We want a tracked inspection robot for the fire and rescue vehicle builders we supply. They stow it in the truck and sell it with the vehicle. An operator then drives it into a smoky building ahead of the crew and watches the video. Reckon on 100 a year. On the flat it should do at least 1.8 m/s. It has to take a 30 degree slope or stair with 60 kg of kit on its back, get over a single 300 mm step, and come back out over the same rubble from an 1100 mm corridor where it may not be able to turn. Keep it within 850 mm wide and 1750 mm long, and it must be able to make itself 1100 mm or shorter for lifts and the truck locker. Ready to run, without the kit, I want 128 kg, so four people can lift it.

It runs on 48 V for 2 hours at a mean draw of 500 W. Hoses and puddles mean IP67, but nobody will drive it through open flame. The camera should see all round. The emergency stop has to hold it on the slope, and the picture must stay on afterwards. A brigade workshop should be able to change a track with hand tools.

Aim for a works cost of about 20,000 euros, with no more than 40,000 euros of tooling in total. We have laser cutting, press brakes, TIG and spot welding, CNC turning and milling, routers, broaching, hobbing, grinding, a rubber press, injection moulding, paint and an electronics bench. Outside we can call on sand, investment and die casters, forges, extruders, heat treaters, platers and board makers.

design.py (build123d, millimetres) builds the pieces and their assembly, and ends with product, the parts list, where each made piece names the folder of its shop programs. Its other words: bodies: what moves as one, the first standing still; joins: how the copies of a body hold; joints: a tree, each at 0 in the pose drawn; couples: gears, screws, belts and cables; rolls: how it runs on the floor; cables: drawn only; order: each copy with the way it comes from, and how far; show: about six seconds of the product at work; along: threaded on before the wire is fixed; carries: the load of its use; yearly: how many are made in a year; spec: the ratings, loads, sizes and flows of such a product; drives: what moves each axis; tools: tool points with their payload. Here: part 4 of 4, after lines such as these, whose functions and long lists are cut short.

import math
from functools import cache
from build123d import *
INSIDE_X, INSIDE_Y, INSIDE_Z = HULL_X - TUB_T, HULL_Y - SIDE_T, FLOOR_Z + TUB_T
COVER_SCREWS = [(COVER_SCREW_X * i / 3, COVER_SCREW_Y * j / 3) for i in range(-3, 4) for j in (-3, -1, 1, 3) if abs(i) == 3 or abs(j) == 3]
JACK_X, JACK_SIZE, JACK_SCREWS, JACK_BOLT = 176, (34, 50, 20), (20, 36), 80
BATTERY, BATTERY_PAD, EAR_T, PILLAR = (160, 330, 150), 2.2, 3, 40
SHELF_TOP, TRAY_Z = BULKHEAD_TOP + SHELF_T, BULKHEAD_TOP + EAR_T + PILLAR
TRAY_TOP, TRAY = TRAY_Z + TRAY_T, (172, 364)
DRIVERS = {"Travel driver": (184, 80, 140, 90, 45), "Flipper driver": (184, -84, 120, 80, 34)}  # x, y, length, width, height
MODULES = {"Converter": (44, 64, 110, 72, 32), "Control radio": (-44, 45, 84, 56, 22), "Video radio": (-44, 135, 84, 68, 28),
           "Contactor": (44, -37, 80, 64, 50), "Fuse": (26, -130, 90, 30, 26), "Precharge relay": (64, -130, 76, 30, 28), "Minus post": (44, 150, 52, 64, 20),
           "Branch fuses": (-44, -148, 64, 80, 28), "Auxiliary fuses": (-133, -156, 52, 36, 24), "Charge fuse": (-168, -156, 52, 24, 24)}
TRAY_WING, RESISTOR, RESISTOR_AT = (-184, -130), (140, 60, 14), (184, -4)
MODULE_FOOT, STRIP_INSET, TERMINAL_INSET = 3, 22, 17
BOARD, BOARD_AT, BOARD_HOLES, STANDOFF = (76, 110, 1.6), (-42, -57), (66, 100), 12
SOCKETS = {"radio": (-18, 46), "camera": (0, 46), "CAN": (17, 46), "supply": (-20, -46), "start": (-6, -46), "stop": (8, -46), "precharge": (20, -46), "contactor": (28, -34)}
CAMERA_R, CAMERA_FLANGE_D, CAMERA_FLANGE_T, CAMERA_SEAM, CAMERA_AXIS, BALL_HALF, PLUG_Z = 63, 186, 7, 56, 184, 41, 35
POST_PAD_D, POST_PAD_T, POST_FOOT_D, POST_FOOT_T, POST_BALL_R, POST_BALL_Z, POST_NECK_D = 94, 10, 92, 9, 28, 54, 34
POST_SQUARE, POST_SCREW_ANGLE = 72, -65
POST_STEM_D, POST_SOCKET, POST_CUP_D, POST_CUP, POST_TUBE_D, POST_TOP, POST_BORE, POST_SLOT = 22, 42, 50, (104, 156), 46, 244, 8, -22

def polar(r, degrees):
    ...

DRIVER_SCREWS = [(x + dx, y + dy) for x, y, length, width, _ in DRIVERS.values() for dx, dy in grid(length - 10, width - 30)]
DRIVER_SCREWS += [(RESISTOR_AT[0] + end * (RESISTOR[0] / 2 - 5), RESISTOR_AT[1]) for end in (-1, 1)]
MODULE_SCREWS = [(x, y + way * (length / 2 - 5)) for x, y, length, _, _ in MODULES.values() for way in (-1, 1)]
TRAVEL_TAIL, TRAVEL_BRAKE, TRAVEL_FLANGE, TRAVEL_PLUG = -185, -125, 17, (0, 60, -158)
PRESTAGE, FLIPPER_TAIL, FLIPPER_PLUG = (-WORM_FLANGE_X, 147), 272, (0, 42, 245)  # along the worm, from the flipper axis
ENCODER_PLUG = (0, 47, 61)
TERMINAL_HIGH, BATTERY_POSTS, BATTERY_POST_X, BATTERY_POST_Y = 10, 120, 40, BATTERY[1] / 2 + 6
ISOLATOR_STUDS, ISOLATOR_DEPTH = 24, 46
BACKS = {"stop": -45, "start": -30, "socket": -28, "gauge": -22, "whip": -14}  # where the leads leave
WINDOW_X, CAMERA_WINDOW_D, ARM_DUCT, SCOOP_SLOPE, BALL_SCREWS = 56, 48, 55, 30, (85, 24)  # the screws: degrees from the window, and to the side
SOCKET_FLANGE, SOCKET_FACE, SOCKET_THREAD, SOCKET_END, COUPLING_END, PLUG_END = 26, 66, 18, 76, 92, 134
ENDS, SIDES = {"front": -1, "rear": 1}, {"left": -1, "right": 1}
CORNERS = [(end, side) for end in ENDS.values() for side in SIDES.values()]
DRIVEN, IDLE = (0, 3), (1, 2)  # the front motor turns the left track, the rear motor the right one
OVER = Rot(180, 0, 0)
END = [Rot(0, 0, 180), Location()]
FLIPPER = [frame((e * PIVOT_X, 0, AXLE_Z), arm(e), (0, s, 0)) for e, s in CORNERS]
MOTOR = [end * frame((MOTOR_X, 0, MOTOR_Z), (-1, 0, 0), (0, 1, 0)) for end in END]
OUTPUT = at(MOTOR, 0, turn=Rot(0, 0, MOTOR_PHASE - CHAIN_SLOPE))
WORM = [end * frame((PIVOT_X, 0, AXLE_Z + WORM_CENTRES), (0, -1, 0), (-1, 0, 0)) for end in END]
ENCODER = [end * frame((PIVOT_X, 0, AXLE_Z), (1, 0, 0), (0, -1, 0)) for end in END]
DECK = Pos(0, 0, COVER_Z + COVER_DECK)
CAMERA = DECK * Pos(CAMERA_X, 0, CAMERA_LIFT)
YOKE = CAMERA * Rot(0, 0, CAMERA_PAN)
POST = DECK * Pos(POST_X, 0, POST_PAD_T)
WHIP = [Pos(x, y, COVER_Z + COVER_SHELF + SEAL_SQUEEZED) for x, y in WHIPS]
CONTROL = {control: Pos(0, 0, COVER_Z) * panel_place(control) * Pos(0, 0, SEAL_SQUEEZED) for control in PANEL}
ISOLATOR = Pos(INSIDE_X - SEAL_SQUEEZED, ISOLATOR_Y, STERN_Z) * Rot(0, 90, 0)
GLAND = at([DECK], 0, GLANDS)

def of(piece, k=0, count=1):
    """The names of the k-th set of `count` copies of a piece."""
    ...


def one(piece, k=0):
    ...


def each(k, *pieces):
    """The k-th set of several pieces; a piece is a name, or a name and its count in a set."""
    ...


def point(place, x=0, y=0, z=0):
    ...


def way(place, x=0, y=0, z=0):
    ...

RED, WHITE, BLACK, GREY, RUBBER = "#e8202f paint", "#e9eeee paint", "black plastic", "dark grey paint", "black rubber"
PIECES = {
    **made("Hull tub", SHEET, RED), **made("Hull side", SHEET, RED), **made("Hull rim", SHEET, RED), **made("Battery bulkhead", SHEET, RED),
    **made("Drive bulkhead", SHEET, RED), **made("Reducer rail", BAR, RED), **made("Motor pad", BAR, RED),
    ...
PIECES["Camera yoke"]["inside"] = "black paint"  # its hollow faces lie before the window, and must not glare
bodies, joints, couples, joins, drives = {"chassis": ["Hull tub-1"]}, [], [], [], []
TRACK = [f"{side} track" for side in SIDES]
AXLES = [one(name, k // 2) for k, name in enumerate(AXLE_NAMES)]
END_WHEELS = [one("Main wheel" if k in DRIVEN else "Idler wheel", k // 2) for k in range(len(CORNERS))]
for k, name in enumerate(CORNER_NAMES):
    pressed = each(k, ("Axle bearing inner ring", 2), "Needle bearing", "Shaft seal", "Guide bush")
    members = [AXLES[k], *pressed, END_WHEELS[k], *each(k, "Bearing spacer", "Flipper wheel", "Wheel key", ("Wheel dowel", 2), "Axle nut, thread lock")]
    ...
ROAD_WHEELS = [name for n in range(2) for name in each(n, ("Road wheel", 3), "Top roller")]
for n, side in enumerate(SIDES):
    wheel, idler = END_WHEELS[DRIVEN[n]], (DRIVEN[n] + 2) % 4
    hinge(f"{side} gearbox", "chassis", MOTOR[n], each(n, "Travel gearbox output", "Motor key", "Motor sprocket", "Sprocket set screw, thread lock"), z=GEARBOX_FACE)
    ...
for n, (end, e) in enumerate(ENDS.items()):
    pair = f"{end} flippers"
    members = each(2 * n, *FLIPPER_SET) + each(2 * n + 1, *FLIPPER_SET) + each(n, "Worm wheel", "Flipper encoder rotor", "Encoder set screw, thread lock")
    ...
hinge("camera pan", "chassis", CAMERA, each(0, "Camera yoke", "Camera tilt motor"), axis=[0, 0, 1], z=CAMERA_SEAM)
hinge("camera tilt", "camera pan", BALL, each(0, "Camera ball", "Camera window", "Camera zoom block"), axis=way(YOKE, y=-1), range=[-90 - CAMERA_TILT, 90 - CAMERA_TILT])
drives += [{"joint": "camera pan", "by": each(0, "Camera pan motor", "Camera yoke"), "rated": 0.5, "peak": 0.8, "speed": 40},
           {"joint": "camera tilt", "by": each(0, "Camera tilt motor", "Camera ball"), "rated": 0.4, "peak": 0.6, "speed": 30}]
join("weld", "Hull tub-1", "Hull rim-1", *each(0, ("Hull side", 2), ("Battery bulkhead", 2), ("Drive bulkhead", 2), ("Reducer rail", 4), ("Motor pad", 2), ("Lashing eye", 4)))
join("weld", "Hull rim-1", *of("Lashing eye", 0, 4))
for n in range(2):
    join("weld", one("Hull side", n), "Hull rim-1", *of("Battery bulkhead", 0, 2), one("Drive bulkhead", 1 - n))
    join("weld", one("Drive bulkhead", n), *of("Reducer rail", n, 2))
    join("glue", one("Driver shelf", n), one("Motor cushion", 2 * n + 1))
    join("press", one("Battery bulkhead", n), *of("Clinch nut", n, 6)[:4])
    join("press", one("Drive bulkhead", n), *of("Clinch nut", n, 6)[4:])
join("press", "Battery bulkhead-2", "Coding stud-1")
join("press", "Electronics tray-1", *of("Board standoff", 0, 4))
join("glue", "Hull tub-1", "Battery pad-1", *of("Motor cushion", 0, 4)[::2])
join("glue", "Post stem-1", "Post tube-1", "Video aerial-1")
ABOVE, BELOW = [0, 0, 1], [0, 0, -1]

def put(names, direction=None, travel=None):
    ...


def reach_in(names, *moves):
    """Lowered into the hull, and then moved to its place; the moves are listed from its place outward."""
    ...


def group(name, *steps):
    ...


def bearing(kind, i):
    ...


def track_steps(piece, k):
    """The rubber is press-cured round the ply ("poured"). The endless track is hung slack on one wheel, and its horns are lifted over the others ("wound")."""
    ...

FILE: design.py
def wheel_group(wheel, kind, i, out, back):
    return group(wheel.lower(), put([wheel]), put(bearing(kind, 2 * i), back, 70), put(bearing(kind, 2 * i + 1), out, 70))


def wheel_put(wheel, direction, travel):
    return put([f"@{wheel.lower()}"], direction, travel)


order = [put(["Hull tub-1"])]
for n in range(2):
    nuts = of("Clinch nut", n, 6)
    order += [put(of("Motor pad", n), ABOVE, 230),
              group(f"battery bulkhead {n + 1}", put(of("Battery bulkhead", n)), put(nuts[:4] + n * ["Coding stud-1"], BELOW, 120)), put([f"@battery bulkhead {n + 1}"], ABOVE, 230),
              put(of("Reducer rail", n, 2), ABOVE, 230),
              group(f"drive bulkhead {n + 1}", put(of("Drive bulkhead", n)), put(nuts[4:], BELOW, 120)), put([f"@drive bulkhead {n + 1}"], ABOVE, 230)]
order += [put(["Hull side-1"], [0, -1, 0], 30), put(["Hull side-2"], [0, 1, 0], 30), put(["Hull rim-1"], ABOVE, 30),
          put(of("Lashing eye", 0, 2), [-1, 0, 0], 30), put(of("Lashing eye", 1, 2), [1, 0, 0], 30)]

# Each axle is built into its housing on the bench press, which pushes on the inner rings only; the seal goes on last, over the collar's lead-in.
for k, (e, s) in enumerate(CORNERS):
    out, back = [0, s, 0], [0, -s, 0]
    inboard = ([put(of("Sprocket key", k // 2), [e, 0, 0], 20), put(of("Axle sprocket", k // 2), back, 70), put(of("Axle nut, thread lock", 4 + k // 2), back, 25)] if k in DRIVEN
               else [put(of("Axle circlip", k // 2), back, 20)])
    order += [
        group(f"axle {k + 1}", put([AXLES[k]]), put(of("Guide bush", k), back, 20), put(of("Needle bearing", k), out, 40), put(bearing("Axle", 2 * k + 1), back, 130),
              put(of("Bearing spacer", k), back, 120), put(of("Bearing housing", k), back, 140), put(bearing("Axle", 2 * k), back, 90), *inboard,
              put(of("Axle seal", k), out, 110), put(of("Housing O-ring", k), out, 130)),
        reach_in([f"@axle {k + 1}"], [0, -40 * s, 0], [0, 0, 14], [0, -86 * s, 0], [0, 0, 25], [0, -20 * s, 0]),
        put(of("Housing screw seal", k, 6), out, 130), put(of("Housing screw, thread lock", k, 6), out, 140), put(of("Wheel key", k), [e, 0, 0], 20)]
for n, e in enumerate(ENDS.values()):
    out, back = [0, e, 0], [0, -e, 0]
    order += [
        group(f"travel drive {n + 1}", put(each(n, "Travel motor", "Travel rotor", "Travel gearbox", "Travel gearbox output")), put(of("Motor key", n), way(OUTPUT[n], x=1), 70),
              put(of("Motor bracket", n), out, 60), put(of("Gearbox screw, thread lock", n, 4), out, 60), put(of("Motor sprocket", n), out, 45),
              put(of("Sprocket set screw, thread lock", n), way(OUTPUT[n], x=-1), 70)),
        put(of("Motor cushion", 2 * n), ABOVE, 230), reach_in([f"@travel drive {n + 1}"], [0, 0, 25], [7 * e, 0, 0]), {"put": of("Chain", n), "in_place": "threaded"},
        group(f"chain jack {n + 1}", put(of("Chain jack screw", n)), put(of("Chain jack nut", n), [-e, 0, 0], 45)), reach_in([f"@chain jack {n + 1}"], [27 * e, 0, 0], [0, -30 * e, 0]),
        reach_in(of("Bracket washer", n, 2), [0, 0, 60], [3 * e, 0, 0]), reach_in(of("Bracket screw, thread lock", n, 2), [0, 0, 60], [3 * e, 0, 0]),
        group(f"shelf {n + 1}", put(of("Driver shelf", n)), put(of("Motor cushion", 2 * n + 1), BELOW, 20),
              put(each(n, "Travel driver", "Flipper driver", "Braking resistor"), ABOVE, 20), put(of("Driver screw, thread lock", n, len(DRIVER_SCREWS)), ABOVE, 70)),
        put([f"@shelf {n + 1}"], ABOVE, 130), put(of("Shelf screw, thread lock", n, 4), ABOVE, 130),
        group(f"flipper drive {n + 1}", put(each(n, "Worm reducer case", "Worm wheel", "Worm shaft", "Flipper gearbox", "Flipper motor", "Flipper rotor")),
              put(each(n, "Flipper encoder", "Flipper encoder rotor"), back, 40), put(of("Encoder screw, thread lock", n, 3), back, 50),
              put(of("Encoder set screw, thread lock", n), ABOVE, 50)),
        put(of("Reducer shim pack", n, 4), ABOVE, 220), put([f"@flipper drive {n + 1}"], ABOVE, 240),
        # A ground bar through both axles and the hollow output holds the reducer in line, while each pack is made up to its gap and the screws are tightened.
        put(of("Reducer washer", n, 4), ABOVE, 220), put(of("Reducer screw, thread lock", n, 4), ABOVE, 220)]
    for k in (2 * n, 2 * n + 1):
        s = CORNERS[k][1]
        order += [put(of("Flipper shaft", k), [0, s, 0], 330), reach_in(of("Shaft collar base", k), [0, 0, -17], [-45 * e, 0, 0]), put(of("Shaft collar cap", k), ABOVE, 170),
                  put(of("Collar screw, thread lock", k, 2), ABOVE, 170), put(of("Shaft seal", k), [0, s, 0], 50)]

for n, s in enumerate(SIDES.values()):
    out, back = [0, s, 0], [0, -s, 0]
    wheels = range(4 * n, 4 * n + 4)
    order += [
        *[wheel_group(ROAD_WHEELS[i], "Road", i, out, back) for i in wheels],
        group(f"tensioner {n + 1}", put(of("Tensioner arm", n)), put(of("Tensioner bolt", n), back, 90), put(of("Tensioner sleeve", n), out, 80)),
        group(f"carrier {n + 1}", put(of("Carrier", n)), put(of("Road axle", n, 3), out, 20), put(of("Road axle screw, thread lock", n, 12), out, 90),
              put(of("Tensioner arm bolt", n, 2), back, 50), put([f"@tensioner {n + 1}"], out, 40),
              put(of("Tensioner arm washer", n, 2), out, 30), put(of("Tensioner arm nut", n, 2), out, 30),
              *[wheel_put(ROAD_WHEELS[i], out, 90) for i in wheels], put(of("Road wheel washer", n, 4), out, 30), put(of("Road wheel nut", n, 4), out, 30)),
        put([f"@carrier {n + 1}"], out, 170), put(of("Carrier screw, thread seal", n, 8), out, 180),
        put(of("Carrier nut seal", n, 8), back, 30), put(of("Carrier nut", n, 8), back, 30)]
    for k in (n, n + 2):
        nuts = [] if k in DRIVEN else [put(of("Segment clinch nut", k // 2, 4), back, 40)]
        order += [group(f"end wheel {k + 1}", put([END_WHEELS[k]]), *nuts, put(of("Wheel dowel", k, 2), out, 20)), put([f"@end wheel {k + 1}"], out, 160)]
    # The track goes on while the idler's gap faces outward. With the brake released by 24 V the wheels are given half a turn, and the segment closes the gap.
    order += [*track_steps("Main track", n), put(of("Idler segment", 1 - n), out, 160), put(of("Segment screw, thread lock", 1 - n, 4), out, 140)]
for k, (e, s) in enumerate(CORNERS):
    out, back, rollers = [0, s, 0], [0, -s, 0], of("Flipper roller", k, 2)
    order += [
        put(of("Flipper wheel", k), out, 90), put(of("Axle nut, thread lock", k), out, 60), put(of("Thrust washer", k), out, 50),
        wheel_group(one("Tip wheel", k), "Tip", k, out, back), *[wheel_group(roller, "Roller", 2 * k + i, out, back) for i, roller in enumerate(rollers)],
        group(f"flipper {k + 1}", put(of("Flipper plate", k)), put(of("Flipper hub", k), out, 50), put(of("Hub screw, thread lock", k, 6), back, 50),
              put(of("Jack block", k), back, 40), put(of("Jack block screw, thread lock", k, 4), back, 50), put(of("Jack nut", k), back, 40),
              {"put": of("Jack screw", k), "path": [way(FLIPPER[k], x=-JACK_BOLT - 5), way(FLIPPER[k], z=-50)]},
              put(of("Tension slider", k), back, 40), put(of("Heel washer", k, 2), out, 20), put(of("Heel screw, thread lock", k, 2), out, 40),
              put(of("Roller axle", k, 2), back, 60), put(of("Roller axle screw, thread lock", k, 2), out, 40),
              *[wheel_put(roller, back, 60) for roller in rollers], put(of("Roller circlip", k, 2), back, 20)),
        put([f"@flipper {k + 1}"], out, 80), put(of("Hub cap", k), out, 20), put(of("Hub bolt, thread lock", k), out, 40),
        group(f"tip {k + 1}", put(of("Tip axle", k)), wheel_put(one("Tip wheel", k), back, 60), put(of("Tip circlip", k), back, 20),
              put(of("Tip disc", k), back, 20), put(of("Tip disc screw, thread lock", k, 6), back, 30)),
        # The tip wheel stays loose until the track is on: it is laid into the loop, and its axle's foot then drops into the slider, which is drawn right back.
        put([f"@tip {k + 1}"], back, 60), *track_steps("Flipper track", k),
        put(of("Clamp disc", k), out, 20), put(of("Clamp screw, thread lock", k, 2), out, 40), put(of("Tip axle screw, thread lock", k), out, 40)]

NORMAL, BEHIND = way(CONTROL["stop"], z=1), way(CONTROL["stop"], z=-1)
order += [
    reach_in(["Isolator seal-1"], [-30, 0, 0]), put(["Vent seal-1"], [1, 0, 0], 10),
    reach_in(["Isolator switch-1"], [-60, 0, 0]), put(["Isolator nut-1", "Vent-1"], [1, 0, 0], 40), reach_in(["Vent nut-1"], [-40, 0, 0]),
    put(["Battery pad-1"], ABOVE, 240), put(["Battery-1"], ABOVE, 240), put(of("Tray pillar, thread lock", 0, 4), ABOVE, 130),
    group("tray", put(["Electronics tray-1"]), put(of("Board standoff", 0, 4), BELOW, 20), put([one(name) for name in MODULES], ABOVE, 30),
          put(of("Module screw, thread lock", 0, len(MODULE_SCREWS)), ABOVE, 80), put(["Controller board-1"], ABOVE, 80), put(of("Board screw, thread lock", 0, 4), ABOVE, 80)),
    put(["@tray"], ABOVE, 90), put(of("Tray screw, thread lock", 0, 4), ABOVE, 90),
    group("post", put(["Post foot-1"]), put(["Post stem-1"], ABOVE, 50), put(["Post set screw-1"], way(POST, *polar(1, POST_SCREW_ANGLE)), 40), put(["Video aerial-1"], ABOVE, 70), put(["Post tube-1"], ABOVE, 90)),
    group("cover", put(["Cover-1"]), put(each(0, "Stop switch seal", "Start button seal", ("Panel seal", 2)), NORMAL, 20), put(of("Antenna seal", 0, 2), ABOVE, 40),
          put(each(0, "Emergency stop switch", "Emergency stop button"), NORMAL, 70), put(each(0, "Start button", "Charge socket", "Battery gauge"), NORMAL, 60),
          put(each(0, "Stop switch nut", "Start button nut", ("Panel nut", 2)), BEHIND, 80), put(of("Cable gland", 0, 2), ABOVE, 20),
          *[put(each(n, "Antenna mount", "Antenna spring", "Antenna whip"), ABOVE, 50) for n in range(2)], put(each(0, ("Antenna nut", 2), ("Gland nut", 2)), BELOW, 90),
          put(of("Camera pillar", 0, 4), ABOVE, 20), put(of("Camera pillar seal", 0, 4), BELOW, 90), put(of("Camera pillar screw, thread lock", 0, 4), BELOW, 90),
          put(each(0, "Camera base", ("Camera brim screw", 3), "Camera pan motor", "Camera slip ring", "Camera yoke", "Camera tilt motor", "Camera ball", "Camera window", "Camera zoom block"), ABOVE, 40),
          put(of("Camera screw, thread lock", 0, 4), ABOVE, 280),
          put(each(0, "Camera plug coupling", "Camera plug"), [1, 0, 0], 20),
          put(["Post pad-1"], ABOVE, 30), put(["@post"], ABOVE, 30), put(of("Post screw, thread seal", 0, 4), ABOVE, 280),
          put(of("Post nut seal", 0, 4), BELOW, 90), put(of("Post nut", 0, 4), BELOW, 90)),
    put(["Cover gasket-1"], ABOVE, 30), put(of("Gasket stop", 0, len(COVER_SCREWS)), ABOVE, 30), put(["@cover"], ABOVE, 60),
    put(of("Cover screw seal", 0, len(COVER_SCREWS)), ABOVE, 100), put(of("Cover screw, thread lock", 0, len(COVER_SCREWS)), ABOVE, 100)]

# ---- Cables
# 48 V, 100 A: battery, fuse, isolator, contactor and branch fuses in 16 mm2; then 6 mm2 on 50 A to each travel driver (70 A peak) and 4 mm2 on 30 A to each
#     flipper driver (30 A peak), and back through the minus post. The precharge relay bridges the contactor until the drivers' capacitors are full.
#     A tap of 6 mm2 from the contactor's inlet feeds the auxiliary fuses: 10 A for the converter, 5 A for the precharge relay and 1 A for the battery gauge.
#     The relay's outlet has 5 A among the branch fuses. The charge socket reaches the pack's charge port through a 20 A fuse and a diode, so its pins are dead.
# 12 V, 5 A: from the converter, ahead of the contactor, to the controller board and the video radio; the board feeds the control radio and the drivers' logic.
# 24 V, 5 A: from the converter to the camera, and through the stop switch to the drivers' brake outputs (2.1 A).
#     The camera's supply and the board's RS-485 join the video line in the camera's lead at the video radio.
# Each motor has a three-core lead from its driver (6 mm2 for travel, 2.5 mm2 for the flippers), and a second lead for its brake, Hall sensors and encoder.
# Each flipper encoder plugs into its flipper driver. One lead runs from the board through all four drivers, with CAN, 12 V, torque-off line and brake supply.
# The stop switch has two contacts. One drops the coils of contactor and precharge relay and the drivers' torque-off line; the other breaks the brakes' 24 V,
#     so that they close whatever the drivers do. Each travel driver's chopper leads what the motors feed back into its braking resistor.
# The battery gauge has its minus from the minus post. The start button goes to the board. There is no fan.
# The harness is tied into looms every 100; its ties and the plugs on its ends aren't drawn
PLUS, MINUS, PHASES, SIGNAL = "red rubber", RUBBER, "orange rubber", "grey rubber"
BEND, SOCKET_HIGH = 3.3, 7  # a bend's radius in diameters; a board socket's height


def lead(d, finish, *route, on="chassis"):
    """A cable along straight runs, with a bend at each corner of its route."""
    spots = [Vector(spot) for spot in route]
    runs = [(b - a).normalized() for a, b in zip(spots, spots[1:])]
    stations = [(spots[0], runs[0])]
    for spot, before, after in zip(spots[1:], runs, runs[1:]):
        back = BEND * d * math.tan(math.radians(before.get_angle(after) / 2))
        stations += [(spot - before * back, before), (spot + after * back, after)]
    stations.append((spots[-1], runs[-1]))
    return {"d": d, "finish": finish, "through": [[on, [round(v, 2) for v in spot], [round(v, 4) for v in run]] for spot, run in stations]}


def wire(d, finish, start, end, legs, *corners_between):
    """A cable that leaves both plugs straight, by the length of its legs."""
    return lead(d, finish, point(start), point(start, z=legs[0]), *corners_between, point(end, z=legs[1]), point(end))


def terminal(name, end, across=0):
    x, y, length, _, height = MODULES[name]
    return Pos(x + across, y + end * (length / 2 - TERMINAL_INSET), TRAY_TOP + height + TERMINAL_HIGH)


def lug(name, end):
    """The outer face of a terminal."""
    return terminal(name, end) * Pos(0, 4.5 * end, -TERMINAL_HIGH / 2) * Rot(-90 * end, 0, 0)


def strip(kind, n, end, across):
    x, y, length, _, height = DRIVERS[f"{kind} driver"]
    return END[n] * Pos(x + end * (length / 2 - STRIP_INSET), y + across, SHELF_TOP + height + TERMINAL_HIGH)


def board_socket(name):
    return Pos(*BOARD_AT, TRAY_Z + STANDOFF + BOARD[2]) * Pos(*SOCKETS[name], SOCKET_HIGH)


def battery_post(end, side):
    return Pos(end * BATTERY_POST_X, side * BATTERY_POST_Y, INSIDE_Z + BATTERY_PAD + BATTERY_POSTS) * Rot(-90 * side, 0, 0)


def plug(place, spot, across=0):
    return place * Pos(*spot) * Pos(across, 0, 0) * Rot(-90, 0, 0)


def stud(side):
    return ISOLATOR * Pos(0, side * ISOLATOR_STUDS / 2, -ISOLATOR_DEPTH) * OVER


def behind(control, across=0):
    return CONTROL[control] * Pos(0, across, BACKS[control]) * OVER


def resistor_end(n):
    return END[n] * Pos(RESISTOR_AT[0] + RESISTOR[0] / 2 - 11, RESISTOR_AT[1] + 20, SHELF_TOP + 9) * Rot(0, 90, 0)


def whip_foot(n):
    return WHIP[n] * Pos(0, 0, BACKS["whip"]) * OVER


CAMERA_PORT, AERIAL_PORT = terminal("Video radio", 1, -20), terminal("Video radio", 1, 20)
cables = [
    wire(8, PLUS, battery_post(1, -1), lug("Fuse", -1), (32, 32)),
    wire(8, MINUS, battery_post(1, 1), lug("Minus post", 1), (30, 34)),
    wire(8, PLUS, terminal("Fuse", 1), stud(1), (36, 12)),
    wire(8, PLUS, stud(-1), terminal("Contactor", -1, 20), (12, 38)),
    wire(8, PLUS, terminal("Contactor", 1, -18), terminal("Branch fuses", -1, 20), (34, 26)),
    wire(5, PLUS, terminal("Contactor", -1, 4), terminal("Auxiliary fuses", -1, 0), (52, 78)),
    wire(3, PLUS, terminal("Auxiliary fuses", 1, 11), terminal("Precharge relay", 1, -6), (66, 62)),
    wire(3, PLUS, terminal("Precharge relay", 1, 6), terminal("Branch fuses", -1, -20), (46, 46)),
    wire(3, PLUS, terminal("Auxiliary fuses", 1, 0), terminal("Converter", -1, -10), (72, 64)),
    wire(3, MINUS, terminal("Converter", -1, 10), terminal("Minus post", -1, 0), (14, 12)),

    wire(5, PLUS, terminal("Branch fuses", 1, 10), strip("Travel", 1, -1, -22), (16, 12), (80, -15, 306)),
    wire(5, MINUS, terminal("Minus post", -1, 24), strip("Travel", 1, -1, -10), (22, 22)),
    wire(4, PLUS, terminal("Branch fuses", 1, 30), strip("Flipper", 1, -1, -22), (20, 14)),
    wire(4, MINUS, terminal("Minus post", -1, 12), strip("Flipper", 1, -1, -10), (36, 62)),
    wire(5, PLUS, terminal("Branch fuses", 1, -30), strip("Travel", 0, -1, 22), (20, 40)),
    wire(5, MINUS, terminal("Minus post", -1, -12), strip("Travel", 0, -1, 10), (20, 40)),
    wire(4, PLUS, terminal("Branch fuses", 1, -10), strip("Flipper", 0, -1, 22), (30, 58)),
    wire(4, MINUS, terminal("Minus post", -1, -24), strip("Flipper", 0, -1, 10), (42, 16)),

    wire(4, SIGNAL, terminal("Converter", 1, -16), board_socket("supply"), (18, 14)),
    wire(4, SIGNAL, terminal("Converter", 1, -28), terminal("Video radio", -1, 24), (16, 18)),
    wire(4, SIGNAL, board_socket("radio"), terminal("Control radio", -1, -16), (30, 16)),
    wire(3, SIGNAL, board_socket("camera"), terminal("Video radio", -1, 8), (14, 14)),
    wire(3, SIGNAL, board_socket("contactor"), terminal("Contactor", -1, -22), (50, 14)),
    wire(3, SIGNAL, board_socket("precharge"), terminal("Precharge relay", -1, 0), (10, 16)),
    wire(4, SIGNAL, board_socket("CAN"), strip("Travel", 0, -1, -10), (16, 16)),
    wire(4, SIGNAL, strip("Travel", 0, -1, -22), strip("Flipper", 0, -1, -10), (36, 48)),
    wire(4, SIGNAL, strip("Flipper", 0, -1, -22), strip("Travel", 1, -1, 22), (60, 50)),
    wire(4, SIGNAL, strip("Travel", 1, -1, 10), strip("Flipper", 1, -1, 22), (36, 48)),

    # The leads to the cover are long enough to lift it by 150 and unplug them.
    wire(4, SIGNAL, board_socket("stop"), behind("stop", -5), (16, 14), (20, -114, 298)),
    wire(3, PLUS, terminal("Converter", 1, 16), behind("stop", 5), (40, 24)),
    wire(3, PLUS, behind("stop", 0), strip("Travel", 1, 1, 24), (30, 24), (330, 170, 256), (232, 170, 256)),
    wire(4, SIGNAL, board_socket("start"), behind("start"), (74, 18)),
    wire(6, SIGNAL, battery_post(-1, -1), terminal("Charge fuse", -1), (26, 30), (-104, -189, 256)),
    wire(6, SIGNAL, terminal("Charge fuse", 1), behind("socket"), (80, 40)),
    wire(3, PLUS, terminal("Auxiliary fuses", 1, -11), behind("gauge", -4), (84, 24)),
    wire(3, MINUS, terminal("Minus post", 1, 12), behind("gauge", 4), (70, 30)),
    wire(3, RUBBER, terminal("Control radio", 1, -10), whip_foot(0), (32, 40)),
    wire(3, RUBBER, terminal("Control radio", 1, 10), whip_foot(1), (40, 36)),
    lead(5, RUBBER, point(CAMERA_PORT), point(CAMERA_PORT, z=70), point(GLAND[0], z=-114), point(GLAND[0], z=80), point(CAMERA, PLUG_END + 40, 0, PLUG_Z - 80),
         point(CAMERA, PLUG_END + 40, 0, PLUG_Z), point(CAMERA, PLUG_END, 0, PLUG_Z)),
    lead(3, RUBBER, point(AERIAL_PORT), point(AERIAL_PORT, z=18), point(GLAND[1], z=-90), point(GLAND[1], z=33), point(POST, *polar(63, POST_SLOT), 33 - POST_PAD_T),
         point(POST, *polar(63, POST_SLOT), -POST_PAD_T / 2), point(POST, z=-POST_PAD_T / 2), point(POST, z=POST_CUP[0] + 10)),

    lead(3, SIGNAL, point(CAMERA, 59, 0, 32), point(CAMERA, 11, 0, 32)),  # to the slip ring
    lead(2, SIGNAL, point(CAMERA, 58, 8, 28), point(CAMERA, 10, 28, 20), point(CAMERA, -23, 8, 20)),  # to the pan motor
    lead(2, SIGNAL, point(YOKE, -4, -3, 50), point(YOKE, -4, -3, 79), point(YOKE, -4, 8, 79), on="camera pan"),  # to the tilt motor
    lead(2, SIGNAL, point(YOKE, 4, -3, 50), point(YOKE, 4, -3, 72), point(YOKE, 0, -ARM_DUCT, 72), point(YOKE, 0, -ARM_DUCT, CAMERA_AXIS), point(YOKE, 0, -26, CAMERA_AXIS),
         on="camera pan")]  # through the tilt pin to the zoom block
for n in range(2):
    cables += [
        wire(13, PHASES, strip("Travel", n, 1, -18), plug(MOTOR[n], TRAVEL_PLUG, -10), (58, 112)),
        wire(5, SIGNAL, strip("Travel", n, 1, -32), plug(MOTOR[n], TRAVEL_PLUG, 10), (36, 84), point(END[n], 185, -40, 270)),
        wire(5, PLUS, resistor_end(n), strip("Travel", n, 1, 6), (34, 34), point(END[n], 277, 86, 200), point(END[n], 277, 86, 266)),
        wire(10, PHASES, strip("Flipper", n, 1, 24), plug(WORM[n], FLIPPER_PLUG, -7), (82, 36)),
        wire(4, SIGNAL, strip("Flipper", n, 1, 8), plug(WORM[n], FLIPPER_PLUG, 7), (60, 18)),
        wire(4, SIGNAL, strip("Flipper", n, 1, -2), plug(ENCODER[n], ENCODER_PLUG), (20, 16))]

product = {
    "name": "Tracked firefighting inspection robot",
    "yearly": 100,
    "pieces": PIECES,
    "bodies": bodies,
    "joins": joins,
    "joints": joints,
    "couples": couples,
    "drives": drives,
    "rolls": {"along": [-1, 0, 0], "wheels": [[TRACK[n], END_WHEELS[DRIVEN[n]]] for n in range(2)]},
    "tools": [{"on": "Cover-1", "at": point(DECK), "payload_kg": 60}],
    "carries": [{"on": ["Cover-1"], "newtons": 600}],
    "cables": cables,
    "order": order,
    "show": [
        {"move": {"roll": 400, "camera pan": -160, "camera tilt": 45}, "seconds": 1.5},
        {"move": {"front flippers": 45, "roll": 700}, "seconds": 1.2},
        {"move": {"front flippers": 90, "rear flippers": 90, "camera tilt": 90}, "seconds": 1.3},
        {"move": {"camera pan": 60, "camera tilt": 35}, "seconds": 1},
        {"move": {"front flippers": 0, "rear flippers": 0, "roll": 0, "camera pan": 0, "camera tilt": 0}, "seconds": 1.5}],
    "spec": {"size": [1580, 770, None], "grams": 128000,
             "volts": 48, "watts": 500, "ip": 67, "run_hours": 2, "use": "vehicle, outdoor, wet",  # watts: the mean draw on a mission
             "loads": [{"joint": "front flippers", "newton_metres": 500}, {"joint": "left track", "newton_metres": 150}]},
}
